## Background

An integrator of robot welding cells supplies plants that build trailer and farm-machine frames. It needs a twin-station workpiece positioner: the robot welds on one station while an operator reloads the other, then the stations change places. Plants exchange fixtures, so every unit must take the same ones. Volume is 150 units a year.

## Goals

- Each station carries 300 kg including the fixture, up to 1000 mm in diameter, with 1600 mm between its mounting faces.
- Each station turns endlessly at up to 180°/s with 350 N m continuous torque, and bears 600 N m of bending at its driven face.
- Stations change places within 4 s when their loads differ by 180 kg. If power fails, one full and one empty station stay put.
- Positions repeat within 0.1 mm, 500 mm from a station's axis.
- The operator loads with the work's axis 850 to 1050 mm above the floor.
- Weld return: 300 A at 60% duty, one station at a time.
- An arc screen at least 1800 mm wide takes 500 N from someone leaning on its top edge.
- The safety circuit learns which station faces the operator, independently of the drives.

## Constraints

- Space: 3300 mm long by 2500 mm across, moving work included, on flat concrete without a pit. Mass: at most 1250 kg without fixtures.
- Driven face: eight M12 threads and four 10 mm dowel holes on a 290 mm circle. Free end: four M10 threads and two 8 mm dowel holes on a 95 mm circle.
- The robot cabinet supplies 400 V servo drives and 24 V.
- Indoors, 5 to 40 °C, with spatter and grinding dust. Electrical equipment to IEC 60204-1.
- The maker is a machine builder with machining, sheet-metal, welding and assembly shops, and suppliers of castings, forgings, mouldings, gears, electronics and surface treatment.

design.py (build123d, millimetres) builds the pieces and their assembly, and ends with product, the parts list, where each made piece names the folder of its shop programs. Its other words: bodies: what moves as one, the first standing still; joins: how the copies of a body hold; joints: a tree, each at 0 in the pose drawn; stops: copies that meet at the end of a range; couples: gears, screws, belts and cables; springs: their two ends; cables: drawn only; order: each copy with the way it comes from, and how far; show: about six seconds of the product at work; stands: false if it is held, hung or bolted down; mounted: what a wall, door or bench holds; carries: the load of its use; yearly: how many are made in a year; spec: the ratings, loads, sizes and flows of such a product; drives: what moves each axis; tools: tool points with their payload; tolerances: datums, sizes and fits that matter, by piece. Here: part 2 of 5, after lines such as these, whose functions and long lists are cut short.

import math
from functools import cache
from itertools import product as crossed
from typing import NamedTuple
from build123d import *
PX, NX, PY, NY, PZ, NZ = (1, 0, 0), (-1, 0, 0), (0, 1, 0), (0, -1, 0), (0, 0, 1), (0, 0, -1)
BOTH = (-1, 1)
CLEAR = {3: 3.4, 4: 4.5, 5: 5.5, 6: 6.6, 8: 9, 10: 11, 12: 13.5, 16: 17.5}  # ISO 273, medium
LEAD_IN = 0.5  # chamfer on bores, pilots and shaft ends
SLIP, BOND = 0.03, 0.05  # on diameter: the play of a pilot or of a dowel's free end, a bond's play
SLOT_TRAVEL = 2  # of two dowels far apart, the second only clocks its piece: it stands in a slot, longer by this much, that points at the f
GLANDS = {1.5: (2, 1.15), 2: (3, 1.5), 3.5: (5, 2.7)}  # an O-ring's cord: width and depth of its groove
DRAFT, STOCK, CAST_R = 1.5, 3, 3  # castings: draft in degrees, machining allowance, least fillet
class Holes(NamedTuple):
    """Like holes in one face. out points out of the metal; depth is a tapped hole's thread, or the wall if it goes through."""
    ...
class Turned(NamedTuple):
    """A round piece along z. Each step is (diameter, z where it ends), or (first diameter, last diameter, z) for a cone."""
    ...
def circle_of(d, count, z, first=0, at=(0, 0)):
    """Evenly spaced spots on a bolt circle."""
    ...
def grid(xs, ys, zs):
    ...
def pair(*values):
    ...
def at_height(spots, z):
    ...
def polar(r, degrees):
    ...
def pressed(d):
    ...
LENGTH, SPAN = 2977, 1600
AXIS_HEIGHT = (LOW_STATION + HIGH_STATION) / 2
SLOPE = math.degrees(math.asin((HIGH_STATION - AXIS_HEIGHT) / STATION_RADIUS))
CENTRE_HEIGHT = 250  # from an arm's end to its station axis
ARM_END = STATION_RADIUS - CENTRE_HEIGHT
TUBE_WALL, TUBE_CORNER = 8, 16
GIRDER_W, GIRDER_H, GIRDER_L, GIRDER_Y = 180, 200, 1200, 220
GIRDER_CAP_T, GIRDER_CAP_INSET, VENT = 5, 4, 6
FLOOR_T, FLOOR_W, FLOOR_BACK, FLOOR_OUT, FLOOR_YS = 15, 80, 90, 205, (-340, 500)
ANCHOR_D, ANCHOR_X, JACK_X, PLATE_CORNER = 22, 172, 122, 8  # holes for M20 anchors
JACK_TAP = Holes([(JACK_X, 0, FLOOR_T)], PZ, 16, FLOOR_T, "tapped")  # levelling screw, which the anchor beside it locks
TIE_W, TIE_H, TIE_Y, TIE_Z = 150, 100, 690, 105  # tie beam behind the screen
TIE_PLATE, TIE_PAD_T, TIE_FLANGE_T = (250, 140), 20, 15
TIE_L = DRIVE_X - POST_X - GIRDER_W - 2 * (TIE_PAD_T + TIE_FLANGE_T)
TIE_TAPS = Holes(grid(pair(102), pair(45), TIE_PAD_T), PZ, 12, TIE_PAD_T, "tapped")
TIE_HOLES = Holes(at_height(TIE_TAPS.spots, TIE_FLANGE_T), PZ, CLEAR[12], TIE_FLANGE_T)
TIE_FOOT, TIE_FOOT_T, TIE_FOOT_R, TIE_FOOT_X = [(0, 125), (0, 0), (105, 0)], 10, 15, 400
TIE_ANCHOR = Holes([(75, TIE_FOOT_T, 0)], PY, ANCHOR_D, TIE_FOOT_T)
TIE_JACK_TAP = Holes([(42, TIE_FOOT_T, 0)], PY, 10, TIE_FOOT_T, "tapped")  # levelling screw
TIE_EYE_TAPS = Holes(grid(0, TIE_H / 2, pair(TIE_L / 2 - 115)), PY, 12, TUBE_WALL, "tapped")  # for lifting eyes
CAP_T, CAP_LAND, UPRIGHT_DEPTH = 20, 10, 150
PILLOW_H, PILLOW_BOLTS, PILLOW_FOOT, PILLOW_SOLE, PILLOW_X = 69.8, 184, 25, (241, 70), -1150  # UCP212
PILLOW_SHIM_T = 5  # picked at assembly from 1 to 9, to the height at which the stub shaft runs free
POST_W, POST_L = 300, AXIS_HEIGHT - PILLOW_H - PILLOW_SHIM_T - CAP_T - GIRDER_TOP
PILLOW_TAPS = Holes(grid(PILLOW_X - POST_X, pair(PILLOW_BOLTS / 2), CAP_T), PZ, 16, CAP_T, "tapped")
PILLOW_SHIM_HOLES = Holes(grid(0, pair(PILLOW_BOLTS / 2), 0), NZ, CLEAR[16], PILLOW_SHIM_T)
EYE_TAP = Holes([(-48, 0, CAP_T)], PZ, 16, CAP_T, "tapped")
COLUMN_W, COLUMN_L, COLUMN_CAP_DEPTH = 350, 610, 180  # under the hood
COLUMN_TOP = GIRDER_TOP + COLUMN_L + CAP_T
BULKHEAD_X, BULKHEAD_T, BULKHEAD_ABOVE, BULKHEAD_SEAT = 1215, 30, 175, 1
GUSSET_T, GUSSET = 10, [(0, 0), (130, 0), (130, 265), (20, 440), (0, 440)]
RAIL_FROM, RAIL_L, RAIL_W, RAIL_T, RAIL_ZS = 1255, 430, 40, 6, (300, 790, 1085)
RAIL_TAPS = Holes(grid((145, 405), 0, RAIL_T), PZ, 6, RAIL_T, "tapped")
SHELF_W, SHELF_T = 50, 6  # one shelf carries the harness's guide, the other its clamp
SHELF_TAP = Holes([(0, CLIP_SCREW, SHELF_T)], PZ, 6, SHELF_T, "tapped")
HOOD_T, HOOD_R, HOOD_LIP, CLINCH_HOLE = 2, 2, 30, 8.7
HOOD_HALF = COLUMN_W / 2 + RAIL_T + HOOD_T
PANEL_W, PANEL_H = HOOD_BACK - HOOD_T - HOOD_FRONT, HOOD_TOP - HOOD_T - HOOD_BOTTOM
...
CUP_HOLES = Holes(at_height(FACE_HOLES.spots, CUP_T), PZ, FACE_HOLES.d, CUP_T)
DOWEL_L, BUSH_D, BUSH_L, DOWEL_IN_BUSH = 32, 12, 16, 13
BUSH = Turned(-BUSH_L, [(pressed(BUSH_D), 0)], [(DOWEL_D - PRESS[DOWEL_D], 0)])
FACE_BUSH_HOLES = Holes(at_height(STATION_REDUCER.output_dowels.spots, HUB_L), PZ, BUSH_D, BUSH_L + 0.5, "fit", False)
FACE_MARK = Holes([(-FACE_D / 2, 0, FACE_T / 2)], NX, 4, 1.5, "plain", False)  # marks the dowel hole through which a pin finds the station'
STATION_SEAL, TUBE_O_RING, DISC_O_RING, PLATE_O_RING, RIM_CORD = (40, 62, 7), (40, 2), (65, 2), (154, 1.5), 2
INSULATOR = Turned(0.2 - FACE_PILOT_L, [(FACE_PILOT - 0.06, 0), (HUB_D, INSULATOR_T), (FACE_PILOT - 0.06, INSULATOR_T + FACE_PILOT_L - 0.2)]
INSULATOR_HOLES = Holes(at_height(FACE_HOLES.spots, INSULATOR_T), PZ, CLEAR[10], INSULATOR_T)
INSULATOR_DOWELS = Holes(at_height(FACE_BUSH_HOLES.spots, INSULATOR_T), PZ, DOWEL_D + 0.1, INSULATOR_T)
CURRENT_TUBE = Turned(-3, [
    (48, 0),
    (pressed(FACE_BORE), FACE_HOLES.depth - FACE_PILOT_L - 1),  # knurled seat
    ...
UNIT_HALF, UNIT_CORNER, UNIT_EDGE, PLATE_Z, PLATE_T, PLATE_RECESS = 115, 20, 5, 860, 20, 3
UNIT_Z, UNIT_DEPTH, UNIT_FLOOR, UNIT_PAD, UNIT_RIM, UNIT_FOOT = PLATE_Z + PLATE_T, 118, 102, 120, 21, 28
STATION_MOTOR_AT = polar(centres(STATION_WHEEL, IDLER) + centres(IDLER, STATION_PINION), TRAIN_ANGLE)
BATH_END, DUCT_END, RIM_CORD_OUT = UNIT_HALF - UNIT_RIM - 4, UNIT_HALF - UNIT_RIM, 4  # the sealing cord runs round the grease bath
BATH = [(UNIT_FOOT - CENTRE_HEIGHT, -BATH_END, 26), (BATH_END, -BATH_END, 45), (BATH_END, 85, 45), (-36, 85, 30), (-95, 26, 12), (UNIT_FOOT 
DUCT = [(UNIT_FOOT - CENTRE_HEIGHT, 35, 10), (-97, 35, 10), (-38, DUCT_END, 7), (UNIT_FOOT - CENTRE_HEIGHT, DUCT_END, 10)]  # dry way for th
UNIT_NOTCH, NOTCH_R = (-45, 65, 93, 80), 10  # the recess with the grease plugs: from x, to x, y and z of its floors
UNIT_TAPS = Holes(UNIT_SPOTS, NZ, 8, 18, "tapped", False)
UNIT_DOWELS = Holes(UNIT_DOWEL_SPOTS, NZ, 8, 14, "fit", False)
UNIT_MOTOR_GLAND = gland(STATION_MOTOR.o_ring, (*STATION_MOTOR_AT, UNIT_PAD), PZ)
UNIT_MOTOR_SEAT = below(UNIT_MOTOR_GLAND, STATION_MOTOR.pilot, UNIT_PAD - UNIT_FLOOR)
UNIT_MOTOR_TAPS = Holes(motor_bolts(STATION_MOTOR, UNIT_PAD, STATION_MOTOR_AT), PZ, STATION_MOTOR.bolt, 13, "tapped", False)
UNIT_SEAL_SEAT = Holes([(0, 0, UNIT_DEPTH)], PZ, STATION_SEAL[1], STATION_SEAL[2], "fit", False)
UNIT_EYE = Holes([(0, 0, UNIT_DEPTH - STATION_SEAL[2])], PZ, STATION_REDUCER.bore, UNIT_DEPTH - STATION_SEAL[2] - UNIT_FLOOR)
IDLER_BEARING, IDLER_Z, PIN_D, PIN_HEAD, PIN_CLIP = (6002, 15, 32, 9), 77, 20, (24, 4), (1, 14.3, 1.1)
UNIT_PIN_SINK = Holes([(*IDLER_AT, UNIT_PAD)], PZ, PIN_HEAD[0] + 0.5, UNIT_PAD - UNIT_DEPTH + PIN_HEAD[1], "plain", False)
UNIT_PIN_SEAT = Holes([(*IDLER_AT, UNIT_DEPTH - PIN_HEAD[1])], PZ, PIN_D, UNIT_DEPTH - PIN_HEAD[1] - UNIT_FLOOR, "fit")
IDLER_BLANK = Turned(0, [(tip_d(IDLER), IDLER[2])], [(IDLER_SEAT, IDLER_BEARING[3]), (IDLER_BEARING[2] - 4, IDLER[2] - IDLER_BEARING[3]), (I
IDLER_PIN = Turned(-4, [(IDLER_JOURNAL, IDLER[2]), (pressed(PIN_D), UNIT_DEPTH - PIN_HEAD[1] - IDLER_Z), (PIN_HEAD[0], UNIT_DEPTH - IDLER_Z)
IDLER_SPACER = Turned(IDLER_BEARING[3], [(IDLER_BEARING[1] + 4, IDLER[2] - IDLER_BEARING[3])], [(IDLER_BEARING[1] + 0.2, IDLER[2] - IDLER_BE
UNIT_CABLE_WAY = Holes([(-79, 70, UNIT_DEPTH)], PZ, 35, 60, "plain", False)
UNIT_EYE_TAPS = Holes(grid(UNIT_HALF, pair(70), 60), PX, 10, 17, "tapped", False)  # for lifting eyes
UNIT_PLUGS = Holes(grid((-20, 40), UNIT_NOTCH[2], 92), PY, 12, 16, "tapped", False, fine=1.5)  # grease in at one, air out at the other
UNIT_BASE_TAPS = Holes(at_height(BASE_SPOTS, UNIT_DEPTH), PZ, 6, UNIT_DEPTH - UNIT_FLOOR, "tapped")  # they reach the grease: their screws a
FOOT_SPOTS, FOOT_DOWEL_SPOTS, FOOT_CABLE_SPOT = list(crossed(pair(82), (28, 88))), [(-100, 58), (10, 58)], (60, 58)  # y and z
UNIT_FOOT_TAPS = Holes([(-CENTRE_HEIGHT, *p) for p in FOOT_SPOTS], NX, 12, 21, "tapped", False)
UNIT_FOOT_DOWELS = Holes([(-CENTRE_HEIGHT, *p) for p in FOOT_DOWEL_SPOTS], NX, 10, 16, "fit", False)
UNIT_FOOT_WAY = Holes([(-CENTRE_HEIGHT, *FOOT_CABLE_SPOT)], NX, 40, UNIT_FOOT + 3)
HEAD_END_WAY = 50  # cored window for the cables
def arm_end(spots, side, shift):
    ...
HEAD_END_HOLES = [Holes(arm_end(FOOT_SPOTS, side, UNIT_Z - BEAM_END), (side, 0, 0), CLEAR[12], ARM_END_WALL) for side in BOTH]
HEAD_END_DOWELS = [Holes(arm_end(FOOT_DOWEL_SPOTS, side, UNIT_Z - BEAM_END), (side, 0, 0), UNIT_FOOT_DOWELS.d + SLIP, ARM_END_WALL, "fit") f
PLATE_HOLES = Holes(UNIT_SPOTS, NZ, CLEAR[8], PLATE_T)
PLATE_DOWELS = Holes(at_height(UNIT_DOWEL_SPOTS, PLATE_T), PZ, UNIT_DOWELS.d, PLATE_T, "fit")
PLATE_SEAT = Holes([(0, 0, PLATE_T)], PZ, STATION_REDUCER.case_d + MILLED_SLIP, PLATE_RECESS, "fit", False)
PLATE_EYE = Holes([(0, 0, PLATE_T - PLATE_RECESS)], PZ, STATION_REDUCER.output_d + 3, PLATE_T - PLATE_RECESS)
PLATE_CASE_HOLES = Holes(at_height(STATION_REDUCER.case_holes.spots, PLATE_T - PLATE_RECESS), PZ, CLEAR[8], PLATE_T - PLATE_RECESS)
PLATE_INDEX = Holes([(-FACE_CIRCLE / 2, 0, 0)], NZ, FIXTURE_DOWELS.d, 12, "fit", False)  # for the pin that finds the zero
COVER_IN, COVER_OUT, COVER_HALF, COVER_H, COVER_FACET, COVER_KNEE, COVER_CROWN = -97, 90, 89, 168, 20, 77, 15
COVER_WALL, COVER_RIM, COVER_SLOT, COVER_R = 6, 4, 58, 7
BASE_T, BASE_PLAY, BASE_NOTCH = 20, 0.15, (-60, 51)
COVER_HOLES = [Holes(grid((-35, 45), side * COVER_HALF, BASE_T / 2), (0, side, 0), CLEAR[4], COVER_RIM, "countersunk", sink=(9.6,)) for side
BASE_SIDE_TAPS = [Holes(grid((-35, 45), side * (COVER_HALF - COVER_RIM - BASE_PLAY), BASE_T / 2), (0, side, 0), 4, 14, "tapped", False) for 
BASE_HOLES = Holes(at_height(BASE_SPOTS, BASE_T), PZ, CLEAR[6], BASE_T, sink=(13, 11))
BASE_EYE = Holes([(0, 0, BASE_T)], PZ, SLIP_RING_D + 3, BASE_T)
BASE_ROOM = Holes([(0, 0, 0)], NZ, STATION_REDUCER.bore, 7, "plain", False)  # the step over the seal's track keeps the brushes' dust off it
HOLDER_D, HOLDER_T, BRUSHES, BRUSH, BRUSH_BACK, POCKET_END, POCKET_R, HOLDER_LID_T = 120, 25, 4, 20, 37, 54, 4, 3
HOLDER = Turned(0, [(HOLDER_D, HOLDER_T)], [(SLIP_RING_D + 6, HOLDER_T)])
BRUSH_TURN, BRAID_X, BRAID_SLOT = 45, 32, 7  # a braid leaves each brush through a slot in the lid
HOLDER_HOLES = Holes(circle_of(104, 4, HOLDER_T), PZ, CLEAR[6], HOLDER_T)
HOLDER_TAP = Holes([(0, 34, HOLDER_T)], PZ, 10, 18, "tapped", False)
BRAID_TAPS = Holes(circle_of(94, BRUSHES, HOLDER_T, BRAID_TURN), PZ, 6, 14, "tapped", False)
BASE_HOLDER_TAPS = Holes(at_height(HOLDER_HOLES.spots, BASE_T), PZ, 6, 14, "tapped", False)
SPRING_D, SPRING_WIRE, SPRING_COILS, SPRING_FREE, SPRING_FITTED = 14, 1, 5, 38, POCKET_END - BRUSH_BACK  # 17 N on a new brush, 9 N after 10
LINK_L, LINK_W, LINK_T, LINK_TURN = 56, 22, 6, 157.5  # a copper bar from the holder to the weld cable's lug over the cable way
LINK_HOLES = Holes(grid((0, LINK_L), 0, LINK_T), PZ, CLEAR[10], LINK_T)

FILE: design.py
# ---- Tailstock: the origin lies in the middle of its barrel.
SHIM_T, BARREL_D, BARREL_HALF, NECK_HALF, NECK_T, SOLE_HALF, SOLE_T = 3, 128, 62, 58, 53, 92, 32
SOLE_X, SHIM_LIP = SHIM_T - CENTRE_HEIGHT, 5  # the shim is milled at assembly to the thickness that lines the spindle up
SOLE_RIB, SOLE_RIB_L, SOLE_RELIEF, LEDGE_R = 20, 42, (110, 4), 7.5
STOCK_BORE, STOCK_ROOM = 72, (88, 72, 12)  # cored
BOSS_D, BOSS_Y = 54, 70
UCFC = {"flange": (125, 10), "pilot": (80, 8), "boss": (76, 24), "ring": (30, 44, -6, 32), "circle": 100}  # UCFC206
SOLE_SPOTS, SOLE_DOWEL_SPOTS = list(crossed(pair(78), pair(40))), [(y, 0) for y in pair(78)]
SOLE_HOLES = Holes([(SOLE_X, *p) for p in SOLE_SPOTS], NX, FACE_HOLES.d, SOLE_T)
SOLE_BUSH = BUSH._replace(inside=[(DOWEL_D + DOWEL_PLAY, 0)])  # its bore closes as it is pressed in, and still slides onto a dowel of the arm
SOLE_BUSH_HOLES = FACE_BUSH_HOLES._replace(spots=[(SOLE_X, *p) for p in SOLE_DOWEL_SPOTS], out=NX)
SHIM_HOLES = [Holes(at_height(spots, SHIM_T), PZ, d, SHIM_T) for spots, d in ((SOLE_SPOTS, CLEAR[10]), (SOLE_DOWEL_SPOTS, INSULATOR_DOWELS.d))]
SLEEVE_HEAD, HEAVY_WASHER = (28, 3), (10.5, 25, 4)  # DIN 7349; the screws are drawn to 12 kN
TAIL_SLEEVE = Turned(0.5 - SOLE_T, [(SLEEVE_D, 0), SLEEVE_HEAD], [(SLEEVE_BORE, SLEEVE_HEAD[1])], 0.3)
TAIL_END_TAPS = [Holes(arm_end(SOLE_SPOTS, side, 0), (side, 0, 0), 10, ARM_END_WALL + 3, "tapped") for side in BOTH]
TAIL_END_DOWELS = [Holes(arm_end(SOLE_DOWEL_SPOTS, side, 0), (side, 0, 0), DOWEL_D, DOWEL_L - DOWEL_IN_BUSH - SHIM_T + 1, "fit", False) for side in BOTH]
STOCK_SEATS = [Holes([(0, 0, side * BARREL_HALF)], (0, 0, side), UCFC["pilot"][0] + SLIP, UCFC["pilot"][1] + 2, "fit", False) for side in BOTH]
STOCK_TAPS = [Holes(circle_of(UCFC["circle"], 4, side * BARREL_HALF, 45), (0, 0, side), 10, 18, "tapped", False) for side in BOTH]
STOCK_PLUG_HOLES = [Holes([(0, side * BOSS_Y, 0)], (0, side, 0), PLUG_D, BOSS_Y - STOCK_BORE / 2 + 6) for side in BOTH]
STOCK_EYE_TAP = Holes([(BARREL_D / 2, 0, 0)], PX, 10, 18, "tapped", False)  # for a lifting eye
FLANGE_D, FLANGE_T, FLANGE_HUB, NOSE_D, SPINDLE_D = 120, 12, 24, 25, UCFC["ring"][0]
FLANGE_CIRCLE, FLANGE_FACE, RING_END = 95, -SPAN / 2 - TAIL_Z, BARREL_HALF + UCFC["ring"][3]
# The spindle floats in its bearings, so that a fixture's spigot goes in and the hot fixture can grow; a dog screw in each ring runs in a keyway
FLOAT = (RING_END + FLANGE_HUB - FLANGE_FACE, 3)
DOG, DOG_Z, KEYWAY_W, KEYWAY_DEPTH = (4, 3), RING_END - 5, 4.2, 3.5  # ISO 4028 M6
KEYWAY_L = FLOAT[1] - FLOAT[0] + DOG[0] + 1
KEYWAYS = [Plane((0, SPINDLE_D / 2 - KEYWAY_DEPTH, z - FLOAT[1] + (KEYWAY_L - DOG[0]) / 2), x_dir=PZ, z_dir=PY) for z in pair(DOG_Z)]
SPINDLE = Turned(-RING_END - 8, [(SPINDLE_D - SLIP, FLANGE_FACE - FLANGE_HUB), (pressed(NOSE_D), FLANGE_FACE - 1)])
TAIL_FLANGE = Turned(-FLANGE_HUB, [(50, 76, -FLANGE_T), (FLANGE_D, 0)], [(NOSE_D, 0)], 1)
FLANGE_TAPS = Holes(circle_of(FLANGE_CIRCLE, 4, 0, 45), PZ, 10, FLANGE_T, "tapped")
FLANGE_DOWELS = Holes(circle_of(FLANGE_CIRCLE, 2, 0), PZ, 8, FLANGE_T, "fit")

# ---- Screens: two halves, one the other turned half round the main axis
SCREEN_W, SCREEN_H, SCREEN_X, SCREEN_Y = 2060, 933, -54, 142
FRAME_W, FRAME_T, FRAME_WALL, FRAME_CORNER, SHEET_T = 40, 30, 2, 4, 1.5
PANE = ((SCREEN_W - 3 * FRAME_W) / 2, SCREEN_H - 2 * FRAME_W)
BRACKET_ZS, BRACKET_W, BRACKET_PITCH, BRACKET_T, UPRIGHT_T = pair(255, 765), 80, 44, 8, 10
BRACKET_X, BRACKET_L, BRACKET_SCREWS = -9, 130, 108
BRACKET_HOLES = Holes(grid(pair(BRACKET_SCREWS / 2), pair(BRACKET_PITCH / 2), BRACKET_T), PZ, CLEAR[8], BRACKET_T)
RIVET_NUT = Turned(-16.5, [(11, 0), (16, 1.5)], [(8, -8.5), (9, 1.5)], 0.3)  # M8, in one wall of the frame
RIVET_HOLE, RIVET_HEAD = RIVET_NUT.outside[0][0], RIVET_NUT.outside[1][1]
UPRIGHT_X = SCREEN_X - (FRAME_T + UPRIGHT_T) / 2 - RIVET_HEAD
UPRIGHT_Y = (BEAM / 2 + BRACKET_T + UPRIGHT_X * math.sin(math.radians(SLOPE))) / math.cos(math.radians(SLOPE))
UPRIGHT_L = SCREEN_Y + FRAME_W - UPRIGHT_Y
UPRIGHT_HOLES = Holes(grid(-UPRIGHT_T / 2, pair(BRACKET_PITCH / 2), UPRIGHT_L - FRAME_W / 2), NX, CLEAR[8], UPRIGHT_T)
BRACKET_SCREW_ZS = [z + dz for z in BRACKET_ZS for dz in pair(BRACKET_PITCH / 2)]
BEAM_TAPS = [Holes(grid([side * (BRACKET_X + x) for x in pair(BRACKET_SCREWS / 2)], side * BEAM / 2, BRACKET_SCREW_ZS), (0, side, 0), 8, BEAM_WALL, "tapped") for side in BOTH]
RAIL_HOLES = Holes(grid(-FRAME_T / 2, 0, BRACKET_SCREW_ZS), NX, RIVET_HOLE, FRAME_WALL)
STAY_FOOT = Vector(STAY_X, HEAD_HALF + LUG_PIN).rotate(Axis.Z, SLOPE)
TAB_X = SCREEN_X + FRAME_T / 2
STAY_RUN = STAY_FOOT.X - TAB_X - TAB_PIN
STAY_HEAD = STAY_FOOT + Vector(-STAY_RUN, math.sqrt(STAY_L**2 - STAY_RUN**2))
# A strip on each inner rail closes the slit toward the beam. Its lower edge has steps: z from and to, and the height of what lies under it there
STRIP_GAP = 3
STRIP_STEPS = [(z - BRACKET_W / 2 - STRIP_GAP, z + BRACKET_W / 2 + STRIP_GAP, BEAM / 2 + BRACKET_T) for z in BRACKET_ZS]
STRIP_STEPS += [(side * (BEAM_L / 2 - 10), side * SCREEN_W / 2, BEAM_FLANGE[1] / 2) for side in BOTH]  # clear of the flange's weld
STRIP_STEPS += [(side * (BEAM_END + ARM_PAD - STRIP_GAP), side * SCREEN_W / 2, height) for side, height in zip(BOTH, (TAIL_HIGH, HEAD_HALF + HATCH_T))]

# ================================================================ features and sketches
BELOW, ABOVE = (Align.CENTER, Align.CENTER, Align.MAX), (Align.CENTER, Align.CENTER, Align.MIN)


def drill(*patterns):
    """Cuts hole patterns into the piece that is being built."""
    for holes in patterns:
        r = holes.d / 2
        line = [(r, 0), (r, -holes.depth)]
        if holes.kind == "fit":
            line[:1] = [(r + LEAD_IN, 0), (r, -LEAD_IN)]
        elif holes.kind == "countersunk":
            line[:1] = [(holes.sink[0] / 2, 0), (r, r - holes.sink[0] / 2)]
        elif holes.sink:
            line[:1] = [(holes.sink[0] / 2, 0), (holes.sink[0] / 2, -holes.sink[1]), (r, -holes.sink[1])]
        if holes.kind == "tapped" and not holes.through:  # drilled two pitches past the thread
            line += [(holes.core / 2, -holes.depth), (holes.core / 2, -holes.depth - 2 * holes.pitch)]
        cutter = Solid.revolve(Face(Wire.make_polygon([(x, 0, z) for x, z in [(0, 0), *line, (0, line[-1][1])]])), 360, Axis.Z)
        with Locations(*holes.places()):
            add(cutter, mode=Mode.SUBTRACT)


def dowel_hole(dowels):
    return dowels._replace(spots=dowels.spots[:1])


def dowel_slot(dowels):
    near, far = map(Vector, dowels.spots)
    return Plane(far, x_dir=near - far, z_dir=dowels.out) * key_outline(dowels.d + SLIP, dowels.d + SLOT_TRAVEL)


def hole_and_slot(dowels):
    """Cuts the seats for a pair of dowels, each with its lead-in, into the piece that is being built."""
    drill(dowel_hole(dowels))
    slot = extrude(dowel_slot(dowels), -dowels.depth, mode=Mode.PRIVATE)
    mouth = extrude(offset(dowel_slot(dowels), LEAD_IN, mode=Mode.PRIVATE), -LEAD_IN, taper=45, mode=Mode.PRIVATE)
    add(slot + mouth, mode=Mode.SUBTRACT)


def half_section(turned):
    outside = turned.line()
    inside = turned.line(inner=True) or [(0, outside[0][1]), (0, outside[-1][1])]
    return Plane.XZ * outline(outside + inside[::-1])


def outline(points, radius=0):
    """A polygon with round corners; a point's third number is its own radius."""
    turn = sum(a[0] * b[1] - a[1] * b[0] for a, b in zip(points, [*points[1:], points[0]]))
    with BuildSketch() as sketch:
        Polygon(*[p[:2] for p in points[:: 1 if turn > 0 else -1]], align=None)
        for x, y, *own in points:
            if r := own[0] if own else radius:
                fillet(sketch.vertices().sort_by_distance((x, y, 0))[0], r)
    return sketch.sketch


def mirrored(half):
    return [*half, *[(-p[0], *p[1:]) for p in half[::-1]]]


def rounded(w, h, r, at=(0, 0)):
    with BuildSketch() as sketch:
        with Locations(at):
            RectangleRounded(w, h, r)
    return sketch.sketch


def bent(points, t, r):
    """Section of bent sheet: the points run along one face, and the metal lies to their left."""
    points = [Vector(p) for p in points]
    ways = [(b - a).normalized() for a, b in zip(points, points[1:])]
    left = [Vector(-way.Y, way.X) for way in ways]
    other = [points[0] + left[0] * t, *(p + (a + b) * (t / (1 + a.dot(b))) for p, a, b in zip(points[1:], left, left[1:])), points[-1] + left[-1] * t]
    up = [a.cross(b).Z > 0 for a, b in zip(ways, ways[1:])]
    near, far = ([0, *(r + t * (u == outer) for u in up), 0] for outer in (True, False))
    return outline([(p.X, p.Y, radius) for p, radius in zip(points + other[::-1], near + far[::-1])])


def tube_section(w, h, wall, corner):
    with BuildSketch() as sketch:
        RectangleRounded(w, h, corner)
        RectangleRounded(w - 2 * wall, h - 2 * wall, corner - wall, mode=Mode.SUBTRACT)
    return sketch.sketch


def disc(d, low, high, mode=Mode.ADD, at=(0, 0)):
    with Locations((*at, low)):
        Cylinder(d / 2, high - low, align=ABOVE, mode=mode)


def block(xs, ys, zs, mode=Mode.ADD):
    with Locations((min(xs), min(ys), min(zs))):
        Box(*(abs(b - a) for a, b in (xs, ys, zs)), align=Align.MIN, mode=mode)


def groove(sketch, cord, z, out=PZ):
    """Cuts an O-ring's groove along the sketch's outline into the face at z."""
    (width, depth), line = GLANDS[cord], sketch.face().outer_wire()
    band = Face(line.offset_2d(width / 2), [line.offset_2d(-width / 2)])
    extrude(Pos(0, 0, z) * band, depth, dir=-Vector(out), mode=Mode.SUBTRACT)


def cord_circle(o_ring):
    with BuildSketch() as sketch:
        Circle(sum(o_ring) / 2)
    return sketch.sketch


def drafted(sketch, half, taper=DRAFT):
    """Drawn both ways from the parting."""
    face = sketch.face()
    with BuildPart() as body:
        extrude(face, half, taper=taper)
        mirror(about=Plane(face))
    return body.part


def creases(part):
    """The edges at which two faces meet at an angle."""
    normals = {}
    for face in part.faces():
        for edge in face.edges():
            normals.setdefault(edge, []).append(face.normal_at(edge @ 0.5))
    return [edge for edge, ways in normals.items() if ways[0].dot(ways[-1]) < 0.98]


def tooth_gaps(gear):
    """The involute gaps of a spur gear, with a tooth on +x."""
    module, teeth, _ = gear
    pitch, angle = module * teeth / 2, math.radians(PRESSURE_ANGLE)
    base, root, tip = pitch * math.cos(angle), pitch - 1.25 * module, pitch + 1.2 * module
    start = max(base, root)

    def flank(r, side):
        roll = math.acos(min(base / r, 1))
        half = (math.pi / 2 + THINNING) * module / (2 * pitch) - (math.tan(angle) - angle) + math.tan(roll) - roll
        return polar(r, side * math.degrees(half))

    with BuildSketch() as gap:
        with BuildLine():
            for side in BOTH:
                Spline(*[flank(start + (tip - start) * (k / 6) ** 1.5, side) for k in range(7)])
                if root < start:
                    Line(flank(root, side), flank(start, side))
            ThreePointArc(flank(root, -1), (root, 0), flank(root, 1))
            Line(flank(tip, -1), flank(tip, 1))
        make_face()
    with BuildSketch() as gaps:
        with PolarLocations(0, teeth, 180 / teeth):
            add(gap.sketch)
    return gaps.sketch


def turned_piece(turned, *patterns):
    with BuildPart() as piece:
        revolve(half_section(turned), Axis.Z)
        drill(*patterns)
    return piece.part


def plate(sketch, t, *patterns):
    with BuildPart() as piece:
        extrude(sketch, t)
        drill(*patterns)
    return piece.part


def bracket(points, t, r, width, *patterns):
    with BuildPart() as piece:
        extrude(bent(points, t, r), width / 2, both=True)
        drill(*patterns)
    return piece.part


# ================================================================ stands
def make_girder():
    with BuildPart() as girder:
        extrude(tube_section(GIRDER_W, GIRDER_H, TUBE_WALL, TUBE_CORNER), GIRDER_L / 2, both=True)
    return girder.part


def make_girder_cap():
    inset = GIRDER_CAP_INSET
    vent = Holes([(0, 3 * TUBE_WALL - GIRDER_H / 2, GIRDER_CAP_T)], PZ, VENT, GIRDER_CAP_T)
    return plate(rounded(GIRDER_W - 2 * inset, GIRDER_H - 2 * inset, TUBE_CORNER - inset), GIRDER_CAP_T, vent)


def make_floor_plate():
    anchor = Holes([(ANCHOR_X, 0, FLOOR_T)], PZ, ANCHOR_D, FLOOR_T)
    return plate(rounded(FLOOR_OUT + FLOOR_BACK, FLOOR_W, PLATE_CORNER, ((FLOOR_OUT - FLOOR_BACK) / 2, 0)), FLOOR_T, anchor, JACK_TAP)


def make_tie_pad():
    return plate(rounded(*TIE_PLATE, PLATE_CORNER), TIE_PAD_T, TIE_TAPS)


def make_tie_flange():
    return plate(rounded(*TIE_PLATE, PLATE_CORNER), TIE_FLANGE_T, TIE_HOLES, Holes([(0, 0, TIE_FLANGE_T)], PZ, TIE_H / 2, TIE_FLANGE_T))


def make_tie_beam():
    with BuildPart() as beam:
        extrude(tube_section(TIE_W, TIE_H, TUBE_WALL, TUBE_CORNER), TIE_L / 2, both=True)
        drill(TIE_EYE_TAPS)
    return beam.part


def make_tie_foot():
    return bracket(TIE_FOOT, TIE_FOOT_T, TIE_FOOT_R, FLOOR_W, TIE_ANCHOR, TIE_JACK_TAP)


def make_post():
    return plate(tube_section(UPRIGHT_DEPTH, POST_W, TUBE_WALL, TUBE_CORNER), POST_L)


def make_post_cap():
    return plate(rounded(UPRIGHT_DEPTH + 2 * CAP_LAND, POST_W + 2 * CAP_LAND, TUBE_CORNER), CAP_T, PILLOW_TAPS, EYE_TAP)


def make_pillow_shim():
    return plate(rounded(*PILLOW_SOLE[::-1], PLATE_CORNER), PILLOW_SHIM_T, PILLOW_SHIM_HOLES)


def make_column():
    return plate(tube_section(UPRIGHT_DEPTH, COLUMN_W, TUBE_WALL, TUBE_CORNER), COLUMN_L, BOX_TAPS, STANDOFF_TAPS, EARTH_TAPS)


def make_column_cap():
    return plate(rounded(COLUMN_CAP_DEPTH, COLUMN_W + CAP_LAND, PLATE_CORNER), CAP_T)


def bulkhead_outline():
    return outline(mirrored([(COLUMN_W / 2, COLUMN_TOP - AXIS_HEIGHT), (COLUMN_W / 2, BULKHEAD_ABOVE, PLATE_CORNER)]))


def make_bulkhead():
    with BuildPart() as bulkhead:
        extrude(bulkhead_outline(), BULKHEAD_T)
        extrude(Plane.XY.offset(LAND_Z) * rounded(2 * LAND_HALF, 2 * LAND_BELOW, LAND_R), BULKHEAD_SEAT, mode=Mode.SUBTRACT)
        drill(BULKHEAD_FACING, BULKHEAD_GLAND, BULKHEAD_BORE, BULKHEAD_TAPS)  # the reducer's seat
        drill(BULKHEAD_CASE_TAPS, BULKHEAD_DOWELS, SWITCH_TAPS, BULKHEAD_INDEX, BULKHEAD_EYE_TAPS)
    return bulkhead.part


def make_gusset():
    return plate(outline(GUSSET), GUSSET_T)


def make_hood_rail():
    return plate(rounded(RAIL_L, RAIL_W, RAIL_T, (RAIL_L / 2, 0)), RAIL_T, RAIL_TAPS)


def make_cable_shelf():
    return plate(outline(mirrored([(SHELF_W / 2, -COLUMN_W / 2), (SHELF_W / 2, COLUMN_W / 2)])), SHELF_T, SHELF_TAP)


# ================================================================ hood and board box
def side_panel():
    with BuildPart() as panel:
        edge = HOOD_T + HOOD_R
        block((-PANEL_W, -edge), (0, PANEL_H - edge), (0, HOOD_T))
        extrude(Plane.XZ * bent([(-HOOD_LIP, 0), (0, 0), (0, HOOD_LIP)], HOOD_T, HOOD_R), PANEL_H - PANEL_RELIEF, dir=PY)  # lip for the back panel
        extrude(Plane.YZ.offset(-PANEL_W) * bent([(PANEL_H - HOOD_LIP, 0), (PANEL_H, 0), (PANEL_H, HOOD_LIP)], HOOD_T, HOOD_R), PANEL_W - PANEL_RELIEF, dir=PX)  # lip for the lid
        block((-PANEL_W, PANEL_NOTCH[0] - PANEL_W), (0, PANEL_NOTCH[1]), (0, HOOD_T), Mode.SUBTRACT)
        drill(PANEL_HOLES, BACK_NUTS, LID_NUTS)
    return panel.part


def make_socket_panel():
    with BuildPart() as panel:
        add(side_panel())
        drill(STUD_HOLE, *[Holes([(x, y, 0)], NZ, d + SOCKET_PLAY, HOOD_T) for d, x, y in SOCKET_SPOTS])
    return panel.part


def make_side_panel():
    with BuildPart() as panel:
        add(mirror(side_panel(), Plane.YZ, mode=Mode.PRIVATE))
    return panel.part


def make_back_panel():
    return plate(rounded(2 * HOOD_HALF, PANEL_H, HOOD_R, (0, PANEL_H / 2)), HOOD_T, BACK_HOLES)


def make_hood_lid():
    return plate(rounded(PANEL_W + HOOD_T, 2 * HOOD_HALF, HOOD_R, ((HOOD_T - PANEL_W) / 2, 0)), HOOD_T, LID_HOLES)


def make_board_box():
    with BuildPart() as box:
        edge = BOX_T + BOX_R
        block(pair(BOX_W / 2 - edge), pair(BOX_H / 2 - edge), (0, BOX_T))
        extrude(Plane.XZ * bent(BOX_HAT, BOX_T, BOX_R), BOX_H / 2 - BOX_RELIEF, both=True)  # side walls with feet
        extrude(Plane.YZ * bent(BOX_CHANNEL, BOX_T, BOX_R), BOX_W / 2 - BOX_RELIEF, both=True)  # end walls
        block(pair(BOX_NOTCH[0] / 2), (0, BOX_H), (BOX_DEPTH - BOX_NOTCH[1], BOX_DEPTH), Mode.SUBTRACT)  # cable entry
        drill(BOX_HOLES)
    return box.part


def make_measurement_board():
    spots = BOARD_HOLES + circle_of(CELL_PITCH, 2, 0, at=CELL_AT)
    return plate(rounded(*BOARD, 3), BOARD_T, Holes(spots, NZ, BOARD_HOLE_D, BOARD_T))


# ================================================================ gears and motors
def gear_piece(blank, gear, *patterns):
    with BuildPart() as piece:
        revolve(half_section(blank), Axis.Z)
        extrude(tooth_gaps(gear), gear[2], dir=PZ, mode=Mode.SUBTRACT)
        drill(*patterns)
    return piece.part


def pinion(m):
    with BuildPart() as piece:
        add(gear_piece(pinion_blank(m), m.pinion))
        block((0, m.nose[0] / 2 + m.key[3]), pair(m.key[0] / 2), (0, m.pinion[2]), Mode.SUBTRACT)  # keyway, DIN 6885
    return piece.part


def motor_outline(m):
    """A square whose corners are grooved for the flange screws."""
    side, groove = m.side / 2, polar(m.bolt_circle / 2, 45)[0] - m.groove_r
    quarter = [(side, groove, 2), (groove, groove, m.groove_r), (groove, side, 2)]
    return outline([(*tuple(Vector(x, y).rotate(Axis.Z, 90 * k))[:2], r) for k in range(4) for x, y, r in quarter])


def pilot(d, root, end):
    """A spigot with its lead-in."""
    way = math.copysign(LEAD_IN, end - root)
    revolve(Plane.XZ * outline([(0, root), (d / 2, root), (d / 2, end - way), (d / 2 - LEAD_IN, end), (0, end)]), Axis.Z)


def motor_housing(m):
    holes = motor_holes(m)
    with BuildPart() as housing:
        extrude(rounded(m.side, m.side, MOTOR_CORNER), m.flange_t)
        extrude(motor_outline(m), m.shield_z)
        pilot(m.spigots[0], 0, -MOTOR_PILOT_L)
        drill(*(holes[name] for name in ("stator", "windings", "front bearing", "seal", "shaft", "flange", "tie taps", "housing dowels", "stator screw")))
    return housing.part


def motor_shield(m):
    holes = motor_holes(m)
    with BuildPart() as shield:
        extrude(motor_outline(m), m.shield_t)
        pilot(m.spigots[1], 0, -SHIELD_PILOT)
        pilot(m.spigots[2], m.shield_t, m.shield_t + CAP_PILOT)  # its face is the brake's friction face
        drill(*(holes[name] for name in ("rear bearing", "shield eye", "shield ties", "shield dowels", "leads", "brake taps")))
    return shield.part


def motor_cap(m):
    holes = motor_holes(m)
    room = holes["cap room"]
    with BuildPart() as cap:
        extrude(motor_outline(m), m.cap_l)
        drill(room._replace(depth=room.depth + RESOLVER[2] + 2))
        disc(RESOLVER_BOSS, room.depth, m.cap_l)
        drill(*(holes[name] for name in ("resolver", "resolver room", "lead channel", "cap ties", "cap dowels", "sockets")))
    return cap.part


def key_outline(width, length):
    with BuildSketch() as sketch:
        SlotOverall(length, width)
    return sketch.sketch


def key_plane(m, d, z):
    return Plane((d / 2 - m.key[2], 0, z), x_dir=PZ, z_dir=PX)


def clip_groove(clip, d, z):
    revolve(Plane.XZ * outline([(clip[1] / 2, z), (d, z), (d, z + clip[2]), (clip[1] / 2, z + clip[2])]), Axis.Z, mode=Mode.SUBTRACT)


def shaft(m):
    with BuildPart() as piece:
        revolve(half_section(motor_shaft(m)), Axis.Z)
        clip_groove(m.clip, m.brake[4], m.brake_z + m.brake[6])
        for d, z, length in motor_keyways(m):
            extrude(key_plane(m, d, z) * key_outline(m.key[0], length), m.key[0], mode=Mode.SUBTRACT)
        drill(motor_holes(m)["shaft end"])
    return piece.part


def make_main_motor_housing():
    return motor_housing(MAIN_MOTOR)


def make_main_motor_shield():
    return motor_shield(MAIN_MOTOR)


def make_main_motor_cap():
    return motor_cap(MAIN_MOTOR)


def make_main_motor_shaft():
    return shaft(MAIN_MOTOR)


def make_main_pinion():
    return pinion(MAIN_MOTOR)


def make_station_motor_housing():
    return motor_housing(STATION_MOTOR)


def make_station_motor_shield():
    return motor_shield(STATION_MOTOR)


def make_station_motor_cap():
    return motor_cap(STATION_MOTOR)


def make_station_motor_shaft():
    return shaft(STATION_MOTOR)


def make_station_pinion():
    return pinion(STATION_MOTOR)


def make_main_wheel():
    return gear_piece(wheel_blank(MAIN_WHEEL, MAIN_REDUCER), MAIN_WHEEL, wheel_holes(MAIN_WHEEL, MAIN_REDUCER))


def make_station_wheel():
    return gear_piece(wheel_blank(STATION_WHEEL, STATION_REDUCER), STATION_WHEEL, wheel_holes(STATION_WHEEL, STATION_REDUCER))


def make_idler_gear():
    return gear_piece(IDLER_BLANK, IDLER)


def make_idler_pin():
    with BuildPart() as pin:
        revolve(half_section(IDLER_PIN), Axis.Z)
        clip_groove(PIN_CLIP, IDLER_BEARING[1], -PIN_CLIP[2])
    return pin.part


def make_idler_spacer():
    return turned_piece(IDLER_SPACER)


# ================================================================ main drive
def case_outline(grow):
    """Round the wheel, with a square lobe for the motor."""
    depth = CASE_LOBE - MAIN_MOTOR_AT[1] + grow
    with BuildSketch() as sketch:
        Circle(CASE_R + grow)
        with Locations((0, -depth / 2)):
            RectangleRounded(2 * (CASE_LOBE + grow), depth, CASE_CORNER + grow)
        waist = [v for v in sketch.vertices() if abs(math.hypot(v.X, v.Y) - CASE_R - grow) < 0.01 and v.Y < -1]
        fillet(waist, CASE_CORNER - grow)
    return sketch.sketch


def case_flange_outline():
    with BuildSketch() as sketch:
        add(case_outline(CASE_FLANGE))
        Rectangle(2 * CASE_HALF, LENGTH, mode=Mode.INTERSECT)
    return sketch.sketch


def gear_case_body():
    """The outside as cast; the mould parts under the flange."""
    with BuildPart() as case:
        low = Plane.XY.offset(-STOCK)
        extrude(low * case_outline(0), CASE_DEPTH + 2 * STOCK, taper=DRAFT)
        extrude(low * case_flange_outline(), CASE_FLANGE_T + STOCK, taper=DRAFT)
        fillet(case.faces().filter_by(Plane.XY).sort_by(Axis.Z)[1].inner_wires()[0].edges(), CAST_R)
    return case.part


def hollow(sketch, top, r):
    """A core that stands on the parting, with a round top edge."""
    with BuildPart() as core:
        extrude(Plane.XY.offset(-STOCK) * sketch, top + STOCK, taper=DRAFT)
        fillet(core.faces().sort_by(Axis.Z)[-1].edges(), r)
    return core.part


def gear_case_core():
    return hollow(case_outline(-CASE_WALL), CASE_DEPTH - CASE_FLOOR, 4)


def make_gear_case():
    with BuildPart() as case:
        add(gear_case_body())
        add(gear_case_core(), mode=Mode.SUBTRACT)
        block(pair(LENGTH), pair(LENGTH), (0, CASE_DEPTH), Mode.INTERSECT)  # both faces are milled
        groove(case_outline(-CASE_CORD_IN), CASE_CORD, 0, NZ)
        hole_and_slot(CASE_DOWELS)
        drill(CASE_HOLES, CASE_MOTOR_GLAND, CASE_MOTOR_SEAT, CASE_MOTOR_TAPS, CASE_SEAL_SEAT, CASE_EYE, CASE_PLUGS)
    return case.part

def make_cable_tube():
    return turned_piece(CABLE_TUBE, CABLE_TUBE_HOLES)


def make_switch_flag():
    return turned_piece(FLAG)


# ================================================================ beam and arms
def make_beam():
    with BuildPart() as beam:
        extrude(tube_section(BEAM, BEAM, BEAM_WALL, BEAM_CORNER), BEAM_L / 2, both=True)
        drill(*BEAM_TAPS)
    return beam.part


def make_beam_flange():
    with BuildPart() as flange:
        extrude(rounded(*BEAM_FLANGE, PLATE_CORNER), BEAM_FLANGE_T)
        extrude(rounded(BEAM_WINDOW, BEAM_WINDOW, BEAM_CORNER), BEAM_FLANGE_T, mode=Mode.SUBTRACT)
        drill(BEAM_HOLES, BEAM_DOWELS)
    return flange.part


def head_arm_body():
    """The outside as cast; the mould parts at y = 0."""
    with BuildPart() as arm:
        add(drafted(Plane.XZ * outline(mirrored(HEAD_PLAN), HEAD_CORNER), HEAD_HALF))
        fillet(arm.faces().filter_by(Plane.XZ).edges(), HEAD_EDGE)
        pad = 2 * ARM_PAD + STOCK
        add(drafted(Plane.XZ * rounded(BEAM_FLANGE[0] + 6, 2 * pad, PLATE_CORNER, (0, pad - 2 * STOCK)), BEAM_FLANGE[1] / 2))
        fillet([e for e in arm.edges(Select.NEW) if e.center().Z > 0], CAST_R)
        with BuildPart():  # boss for the reducer's output
            disc(MAIN_REDUCER.output_d, HEAD_ROOM[2][1], HEAD_L + 2 * STOCK)
            add(drafted(Plane.XZ * rounded(2 * ARM_END, 2 * HEAD_L, HEAD_CORNER, (0, 2 * STOCK - 1)), HEAD_HALF), mode=Mode.INTERSECT)
    return arm.part


def port_outline(play=0):
    return rounded(*(size + 2 * (PORT_LAP + play) for size in PORT[:2]), PORT[2] + play)


def head_arm_core():
    with BuildPart() as core:
        extrude(Plane.XZ * outline(mirrored(HEAD_ROOM), PLATE_CORNER), HEAD_HALF - HEAD_TOP_WALL, both=True)
        fillet(core.faces().filter_by(Plane.XZ).edges(), 6)
        extrude(Plane.XZ * outline(mirrored(HEAD_HATCH), HEAD_CORNER), HEAD_HALF, both=True)
        extrude(Plane.XY.offset(-ARM_PAD) * rounded(ARM_WINDOW, ARM_WINDOW, ARM_WINDOW_R), 4 * ARM_PAD)
        disc(HEAD_PILOT.d - 3 * STOCK, HEAD_L / 2, HEAD_L + ARM_PAD)
        for side in BOTH:
            with Locations(Plane(arm_end([FOOT_CABLE_SPOT], side, UNIT_Z - BEAM_END)[0], z_dir=PX).location):
                Cylinder(HEAD_END_WAY / 2, 2 * (ARM_END_WALL + 2))
        extrude(PORT_SEAT * rounded(*PORT), -2 * PORT_WALL)
        extrude(PORT_SEAT * port_outline(1), PORT_SUNK + 1)
    return core.part


def make_head_arm():
    with BuildPart() as arm:
        add(head_arm_body())
        add(head_arm_core(), mode=Mode.SUBTRACT)
        block(pair(ARM_END), pair(ARM_END), (0, HEAD_L), Mode.INTERSECT)  # both ends and both pads are milled
        hole_and_slot(HEAD_BEAM_DOWELS)
        drill(HEAD_BEAM_TAPS, HEAD_PILOT, HEAD_OUTPUT_HOLES, HEAD_OUTPUT_DOWEL, HEAD_DRAINS)
        drill(HEAD_FLAG_SEATS, HEAD_FLAG_TAPS, *HEAD_END_HOLES, *HEAD_END_DOWELS, *HEAD_HATCH_TAPS, *HEAD_LUG_TAPS)
        drill(HEAD_INDEX, HEAD_PORT_TAPS, HEAD_ANCHORAGE_HOLES)
    return arm.part


def make_arm_cover():
    with BuildPart() as cover:
        with BuildSketch():
            add(outline(mirrored(HEAD_HATCH)))
            offset(amount=HATCH_LAP)
            with Locations(*HATCH_SPOTS):
                Circle(CLEAR[6] / 2, mode=Mode.SUBTRACT)
        extrude(amount=HATCH_T)
    return cover.part


def make_port_cover():
    return plate(port_outline(), HATCH_T, PORT_HOLES)


def make_harness_bracket():
    return bracket(ANCHORAGE, ANCHORAGE_T, ANCHORAGE_T, ANCHORAGE_W, ANCHORAGE_TAPS, ANCHORAGE_CLIP_TAP)


def tail_shape(reach, wall, back, front):
    """A box that tapers to both tips, wall inside the arm's skin."""
    run = (reach - TAIL_KNEE) / (ARM_END - TAIL_KNEE)
    high, half = TAIL_HIGH + run * (TAIL_TIP_HIGH - TAIL_HIGH) - wall, TAIL_HALF + run * (TAIL_TIP_HALF - TAIL_HALF) - wall
    with BuildPart() as shape:
        add(drafted(outline(mirrored([(TAIL_KNEE, wall - TAIL_HIGH, ARM_END), (reach, -high), (reach, high), (TAIL_KNEE, TAIL_HIGH - wall, ARM_END)])), TAIL_HALF + 1, TAIL_DRAFT))
        extrude(Plane.XZ * outline(mirrored([(TAIL_KNEE, back, ARM_END), (reach, -half), (reach, half), (TAIL_KNEE, front, ARM_END)])), ARM_END, both=True, mode=Mode.INTERSECT)
    return shape.part


def tail_arm_body():
    """The outside as cast; the mould parts at z = 0."""
    with BuildPart() as arm:
        add(tail_shape(ARM_END + 2 * STOCK, 0, -TAIL_HALF, TAIL_HALF))
        fillet([e for e in arm.edges() if min(abs(v.Z) for v in e.vertices()) > TAIL_TIP_HALF / 2 and abs(e.tangent_at(0.5).X) > 0.5], TAIL_EDGE)
        extrude(Plane.XY.offset(TAIL_ROOM_FRONT) * rounded(BEAM_FLANGE[0] + 2, BEAM_FLANGE[1] + 2, PLATE_CORNER), TAIL_PAD_Z + STOCK - TAIL_ROOM_FRONT, taper=DRAFT)
        with Locations((0, 0, -TAIL_HALF)):  # boss for the stub shaft
            Cone(STUB_FLANGE / 2 + 1, STUB_FLANGE / 2 + 3, STOCK - TAIL_BOSS_Z - TAIL_HALF, align=BELOW)
        for side in BOTH:  # pads for the stays
            pad = rounded(TAIL_LUG_PAD[0], 2 * (HEAD_HALF + 2 * STOCK - TAIL_TIP_HIGH), 6, (side * STAY_X, side * TAIL_TIP_HIGH))
            extrude(Plane.XY.rotated((0, 180, 0)) * mirror(pad, Plane.YZ, mode=Mode.PRIVATE), TAIL_LUG_PAD[1], taper=DRAFT)
    return arm.part


def tail_arm_core():
    with BuildPart() as core:
        add(tail_shape(ARM_END - ARM_END_WALL, TAIL_WALL, TAIL_ROOM_BACK, TAIL_ROOM_FRONT))
        fillet([edge for edge in creases(core.part) if max(abs(v.Z) for v in edge.vertices()) > 1], CAST_R)
        extrude(rounded(ARM_WINDOW, ARM_WINDOW, ARM_WINDOW_R), TAIL_PAD_Z + STOCK)
        extrude(Plane.YZ * rounded(*TAIL_END_WINDOW), ARM_END + 2 * STOCK, both=True)
    return core.part


def make_tail_arm():
    with BuildPart() as arm:
        add(tail_arm_body())
        add(tail_arm_core(), mode=Mode.SUBTRACT)
        block(pair(ARM_END), pair(HEAD_HALF), (TAIL_BOSS_Z, TAIL_PAD_Z), Mode.INTERSECT)  # both ends and all pads are milled
        hole_and_slot(TAIL_BEAM_DOWELS)
        drill(TAIL_BEAM_TAPS, TAIL_STUB_SEAT, TAIL_STUB_TAPS, TAIL_DRAINS)
        drill(*TAIL_END_TAPS, *TAIL_END_DOWELS, *TAIL_LUG_TAPS, *TAIL_PLUG_HOLES)
    return arm.part


def make_stub_shaft():
    return turned_piece(STUB, STUB_HOLES)


# ================================================================ rotary unit
def unit_outline(foot):
    return outline([(foot, -UNIT_HALF, 3), (UNIT_HALF, -UNIT_HALF, UNIT_CORNER), (UNIT_HALF, UNIT_HALF, UNIT_CORNER), (foot, UNIT_HALF, 3)])


def gear_housing_body():
    """The outside as cast; the mould parts at the open front."""
    with BuildPart() as housing:
        low = Plane.XY.offset(-STOCK)
        body = [(-CENTRE_HEIGHT - 2 * STOCK, -UNIT_HALF, PLATE_CORNER), (UNIT_HALF, -UNIT_HALF, UNIT_CORNER)]
        extrude(low * outline(body + [(x, -y, r) for x, y, r in body[::-1]]), UNIT_DEPTH + STOCK, taper=DRAFT)
        fillet(housing.faces().sort_by(Axis.Z)[-1].edges(), UNIT_EDGE - 1)
        side = STATION_MOTOR.side + 2
        extrude(Plane.XY.offset(UNIT_DEPTH) * rounded(side, side, MOTOR_CORNER, STATION_MOTOR_AT), UNIT_PAD + STOCK - UNIT_DEPTH, taper=2 * DRAFT)
    return housing.part


def gear_housing_cores():
    return [hollow(outline(room), UNIT_FLOOR, CAST_R) for room in (BATH, DUCT)]


def bath_cord_outline():
    with BuildSketch() as sketch:
        add(outline(BATH))
        offset(amount=RIM_CORD_OUT)
    return sketch.sketch


def unit_notch():
    left, right, floor, _ = UNIT_NOTCH
    return rounded(right - left, 6 * NOTCH_R, NOTCH_R, ((left + right) / 2, floor + 3 * NOTCH_R))


def make_gear_housing():
    with BuildPart() as housing:
        add(gear_housing_body())
        add(gear_housing_cores(), mode=Mode.SUBTRACT)
        block(pair(CENTRE_HEIGHT), pair(CENTRE_HEIGHT), (0, UNIT_PAD), Mode.INTERSECT)  # front, foot and motor pad are milled
        extrude(Plane.XY.offset(UNIT_NOTCH[3]) * unit_notch(), UNIT_DEPTH, mode=Mode.SUBTRACT)
        groove(bath_cord_outline(), RIM_CORD, 0, NZ)
        drill(UNIT_TAPS, UNIT_DOWELS, UNIT_MOTOR_GLAND, UNIT_MOTOR_SEAT, UNIT_MOTOR_TAPS, UNIT_SEAL_SEAT, UNIT_EYE, UNIT_PIN_SINK, UNIT_PIN_SEAT)
        drill(UNIT_CABLE_WAY, UNIT_PLUGS, UNIT_BASE_TAPS, UNIT_FOOT_TAPS, UNIT_FOOT_DOWELS, UNIT_FOOT_WAY, UNIT_EYE_TAPS)
    return housing.part


def make_bearing_plate():
    with BuildPart() as bearing_plate:
        extrude(unit_outline(1 - CENTRE_HEIGHT), PLATE_T)
        hole_and_slot(PLATE_DOWELS)
        drill(PLATE_SEAT, PLATE_EYE, PLATE_CASE_HOLES, PLATE_HOLES, PLATE_INDEX)
        groove(cord_circle(PLATE_O_RING), PLATE_O_RING[1], PLATE_T - PLATE_RECESS)
    return bearing_plate.part


def faceplate_casting():
    with BuildPart() as casting:
        rim, hub = FACE_D / 2 + STOCK, HUB_D / 2
        revolve(Plane.XZ * outline([(0, -STOCK), (rim + 1, -STOCK), (rim, FACE_T), (hub + 1, FACE_T), (hub, HUB_L + STOCK), (0, HUB_L + STOCK)]), Axis.Z)
        with BuildPart(mode=Mode.PRIVATE) as rib:
            with BuildSketch(Plane.XY.offset(FACE_T - 1)):
                Rectangle(RIB_REACH, RIB_T, align=(Align.MIN, Align.CENTER))
            with BuildSketch(Plane.XY.offset(RIB_TOP)):
                Rectangle(hub + 4, RIB_T - 2, align=(Align.MIN, Align.CENTER))
            loft(ruled=True)
        with PolarLocations(0, RIBS, 180 / RIBS):
            add(rib.part)
        fillet(casting.faces().filter_by(Plane.XY).sort_by(Axis.Z)[1].inner_wires()[0].edges(), CAST_R)
    return casting.part


def make_faceplate():
    with BuildPart() as faceplate:
        add(faceplate_casting())
        revolve(half_section(FACEPLATE), Axis.Z, mode=Mode.INTERSECT)  # face, rim, bore and both recesses are turned
        drill(FIXTURE_TAPS, FIXTURE_DOWELS, FACE_HOLES, FACE_BUSH_HOLES, FACE_MARK)
    return faceplate.part


def make_insulating_disc():
    with BuildPart() as insulator:
        revolve(half_section(INSULATOR), Axis.Z)
        drill(INSULATOR_HOLES, INSULATOR_DOWELS)
        groove(cord_circle(DISC_O_RING), DISC_O_RING[1], INSULATOR_T)
    return insulator.part


def make_insulating_sleeve():
    return turned_piece(SLEEVE)


def make_insulating_cup():
    return turned_piece(CUP, CUP_HOLES)


def make_dowel_bush():
    return turned_piece(BUSH)


def make_clamp_ring():
    with BuildPart() as ring:
        disc(CLAMP_RING[0], 0, RING_T)
        disc(CLAMP_RING[1], 0, RING_T, Mode.SUBTRACT)
        drill(Holes(at_height(FACE_HOLES.spots, 0), NZ, SLEEVE_BORE, RING_T))
    return ring.part


def make_current_tube():
    return turned_piece(CURRENT_TUBE)


def cover_outline(inset, r):
    facet, half, out = COVER_FACET - inset * (2 - math.sqrt(2)), COVER_HALF - inset, COVER_OUT - inset
    side = [(COVER_IN + inset, -half, r), (out - facet, -half, r), (out, facet - half, r)]
    return side + [(x, -y, r) for x, y, r in side[::-1]]


def base_outline():
    *points, (x, y, r) = cover_outline(COVER_RIM + BASE_PLAY, COVER_R)
    return outline([*points, (BASE_NOTCH[0], y, 2), (*BASE_NOTCH, 12), (x, BASE_NOTCH[1], 2)])


def make_collector_base():
    return plate(base_outline(), BASE_T, BASE_EYE, BASE_ROOM, BASE_HOLES, BASE_HOLDER_TAPS, *BASE_SIDE_TAPS)


def brush_pocket():
    return rounded(POCKET_END, BRUSH, POCKET_R, (POCKET_END / 2, 0))


def make_brush_holder():
    with BuildPart() as holder:
        revolve(half_section(HOLDER), Axis.Z)
        with BuildSketch(Plane.XY.offset(HOLDER_T)):
            with PolarLocations(0, BRUSHES, BRUSH_TURN):
                add(brush_pocket())
        extrude(amount=-BRUSH, mode=Mode.SUBTRACT)
        drill(HOLDER_HOLES, HOLDER_TAP, BRAID_TAPS)
    return holder.part


def make_holder_lid():
    with BuildPart() as lid:
        disc(HOLDER_D + 2, 0, HOLDER_LID_T)
        drill(*(Holes(at_height(h.spots, 0), NZ, d, HOLDER_LID_T) for h, d in ((BASE_EYE, HOLDER.inside[0][0]), (HOLDER_HOLES, CLEAR[6]), (HOLDER_TAP, CLEAR[10]), (BRAID_TAPS, CLEAR[6]))))
        with BuildSketch():
            with PolarLocations(BRAID_X / 2, BRUSHES, BRUSH_TURN):
                SlotCenterToCenter(BRAID_X, BRAID_SLOT)
        extrude(amount=HOLDER_LID_T, mode=Mode.SUBTRACT)
    return lid.part


def make_weld_link():
    return plate(Pos(LINK_L / 2, 0) * key_outline(LINK_W, LINK_L + LINK_W), LINK_T, LINK_HOLES)


def make_brush_spring():
    with BuildPart() as spring:
        disc(SPRING_D, 0, SPRING_FITTED)
        disc(SPRING_D - 2 * SPRING_WIRE, 0, SPRING_FITTED, Mode.SUBTRACT)
    return spring.part


def cover_shape(inset):
    """The cover's faceted body, inset inside its skin."""
    top, far = COVER_H - inset, 2 * COVER_H
    run, rise = COVER_OUT - COVER_CROWN, COVER_H - COVER_KNEE
    crown = COVER_CROWN - inset * (math.hypot(run, rise) - run) / rise
    eave = COVER_HALF - COVER_FACET - inset * (math.sqrt(2) - 1)
    with BuildPart() as shape:
        extrude(Plane.XY.offset(-STOCK) * outline(cover_outline(inset, COVER_R + COVER_WALL - inset)), top + STOCK, taper=DRAFT)
        extrude(Plane.XZ * outline([(-far, top), (crown, top), (crown + 2 * run, top - 2 * rise), (-far, top - 2 * rise)]), far, both=True, mode=Mode.INTERSECT)
        extrude(Plane.YZ * outline(mirrored([(eave, top), (eave + far, top - far)])), far, both=True, mode=Mode.INTERSECT)
        fillet([edge for edge in creases(shape.part) if edge.center().Z > 0], max(UNIT_EDGE - inset, CAST_R))
    return shape.part


def collector_cover_core():
    with BuildPart() as core:
        add(cover_shape(COVER_WALL))
        slot = [(COVER_SLOT / 2 + 5, -STOCK), (COVER_SLOT / 2, COVER_H - COVER_WALL - 2, 6)]  # for the motor's plugs
        extrude(Plane.YZ.offset(COVER_IN) * Pos(STATION_MOTOR_AT[1], 0) * outline(mirrored(slot)), 3 * COVER_WALL, dir=PX)
    return core.part


def make_collector_cover():
    with BuildPart() as cover:
        add(cover_shape(0))
        add(collector_cover_core(), mode=Mode.SUBTRACT)
        split(bisect_by=Plane.XY)
        extrude(outline(cover_outline(COVER_RIM, COVER_R)), BASE_T + 1, mode=Mode.SUBTRACT)  # rebate for the base
        drill(*COVER_HOLES)
    return cover.part
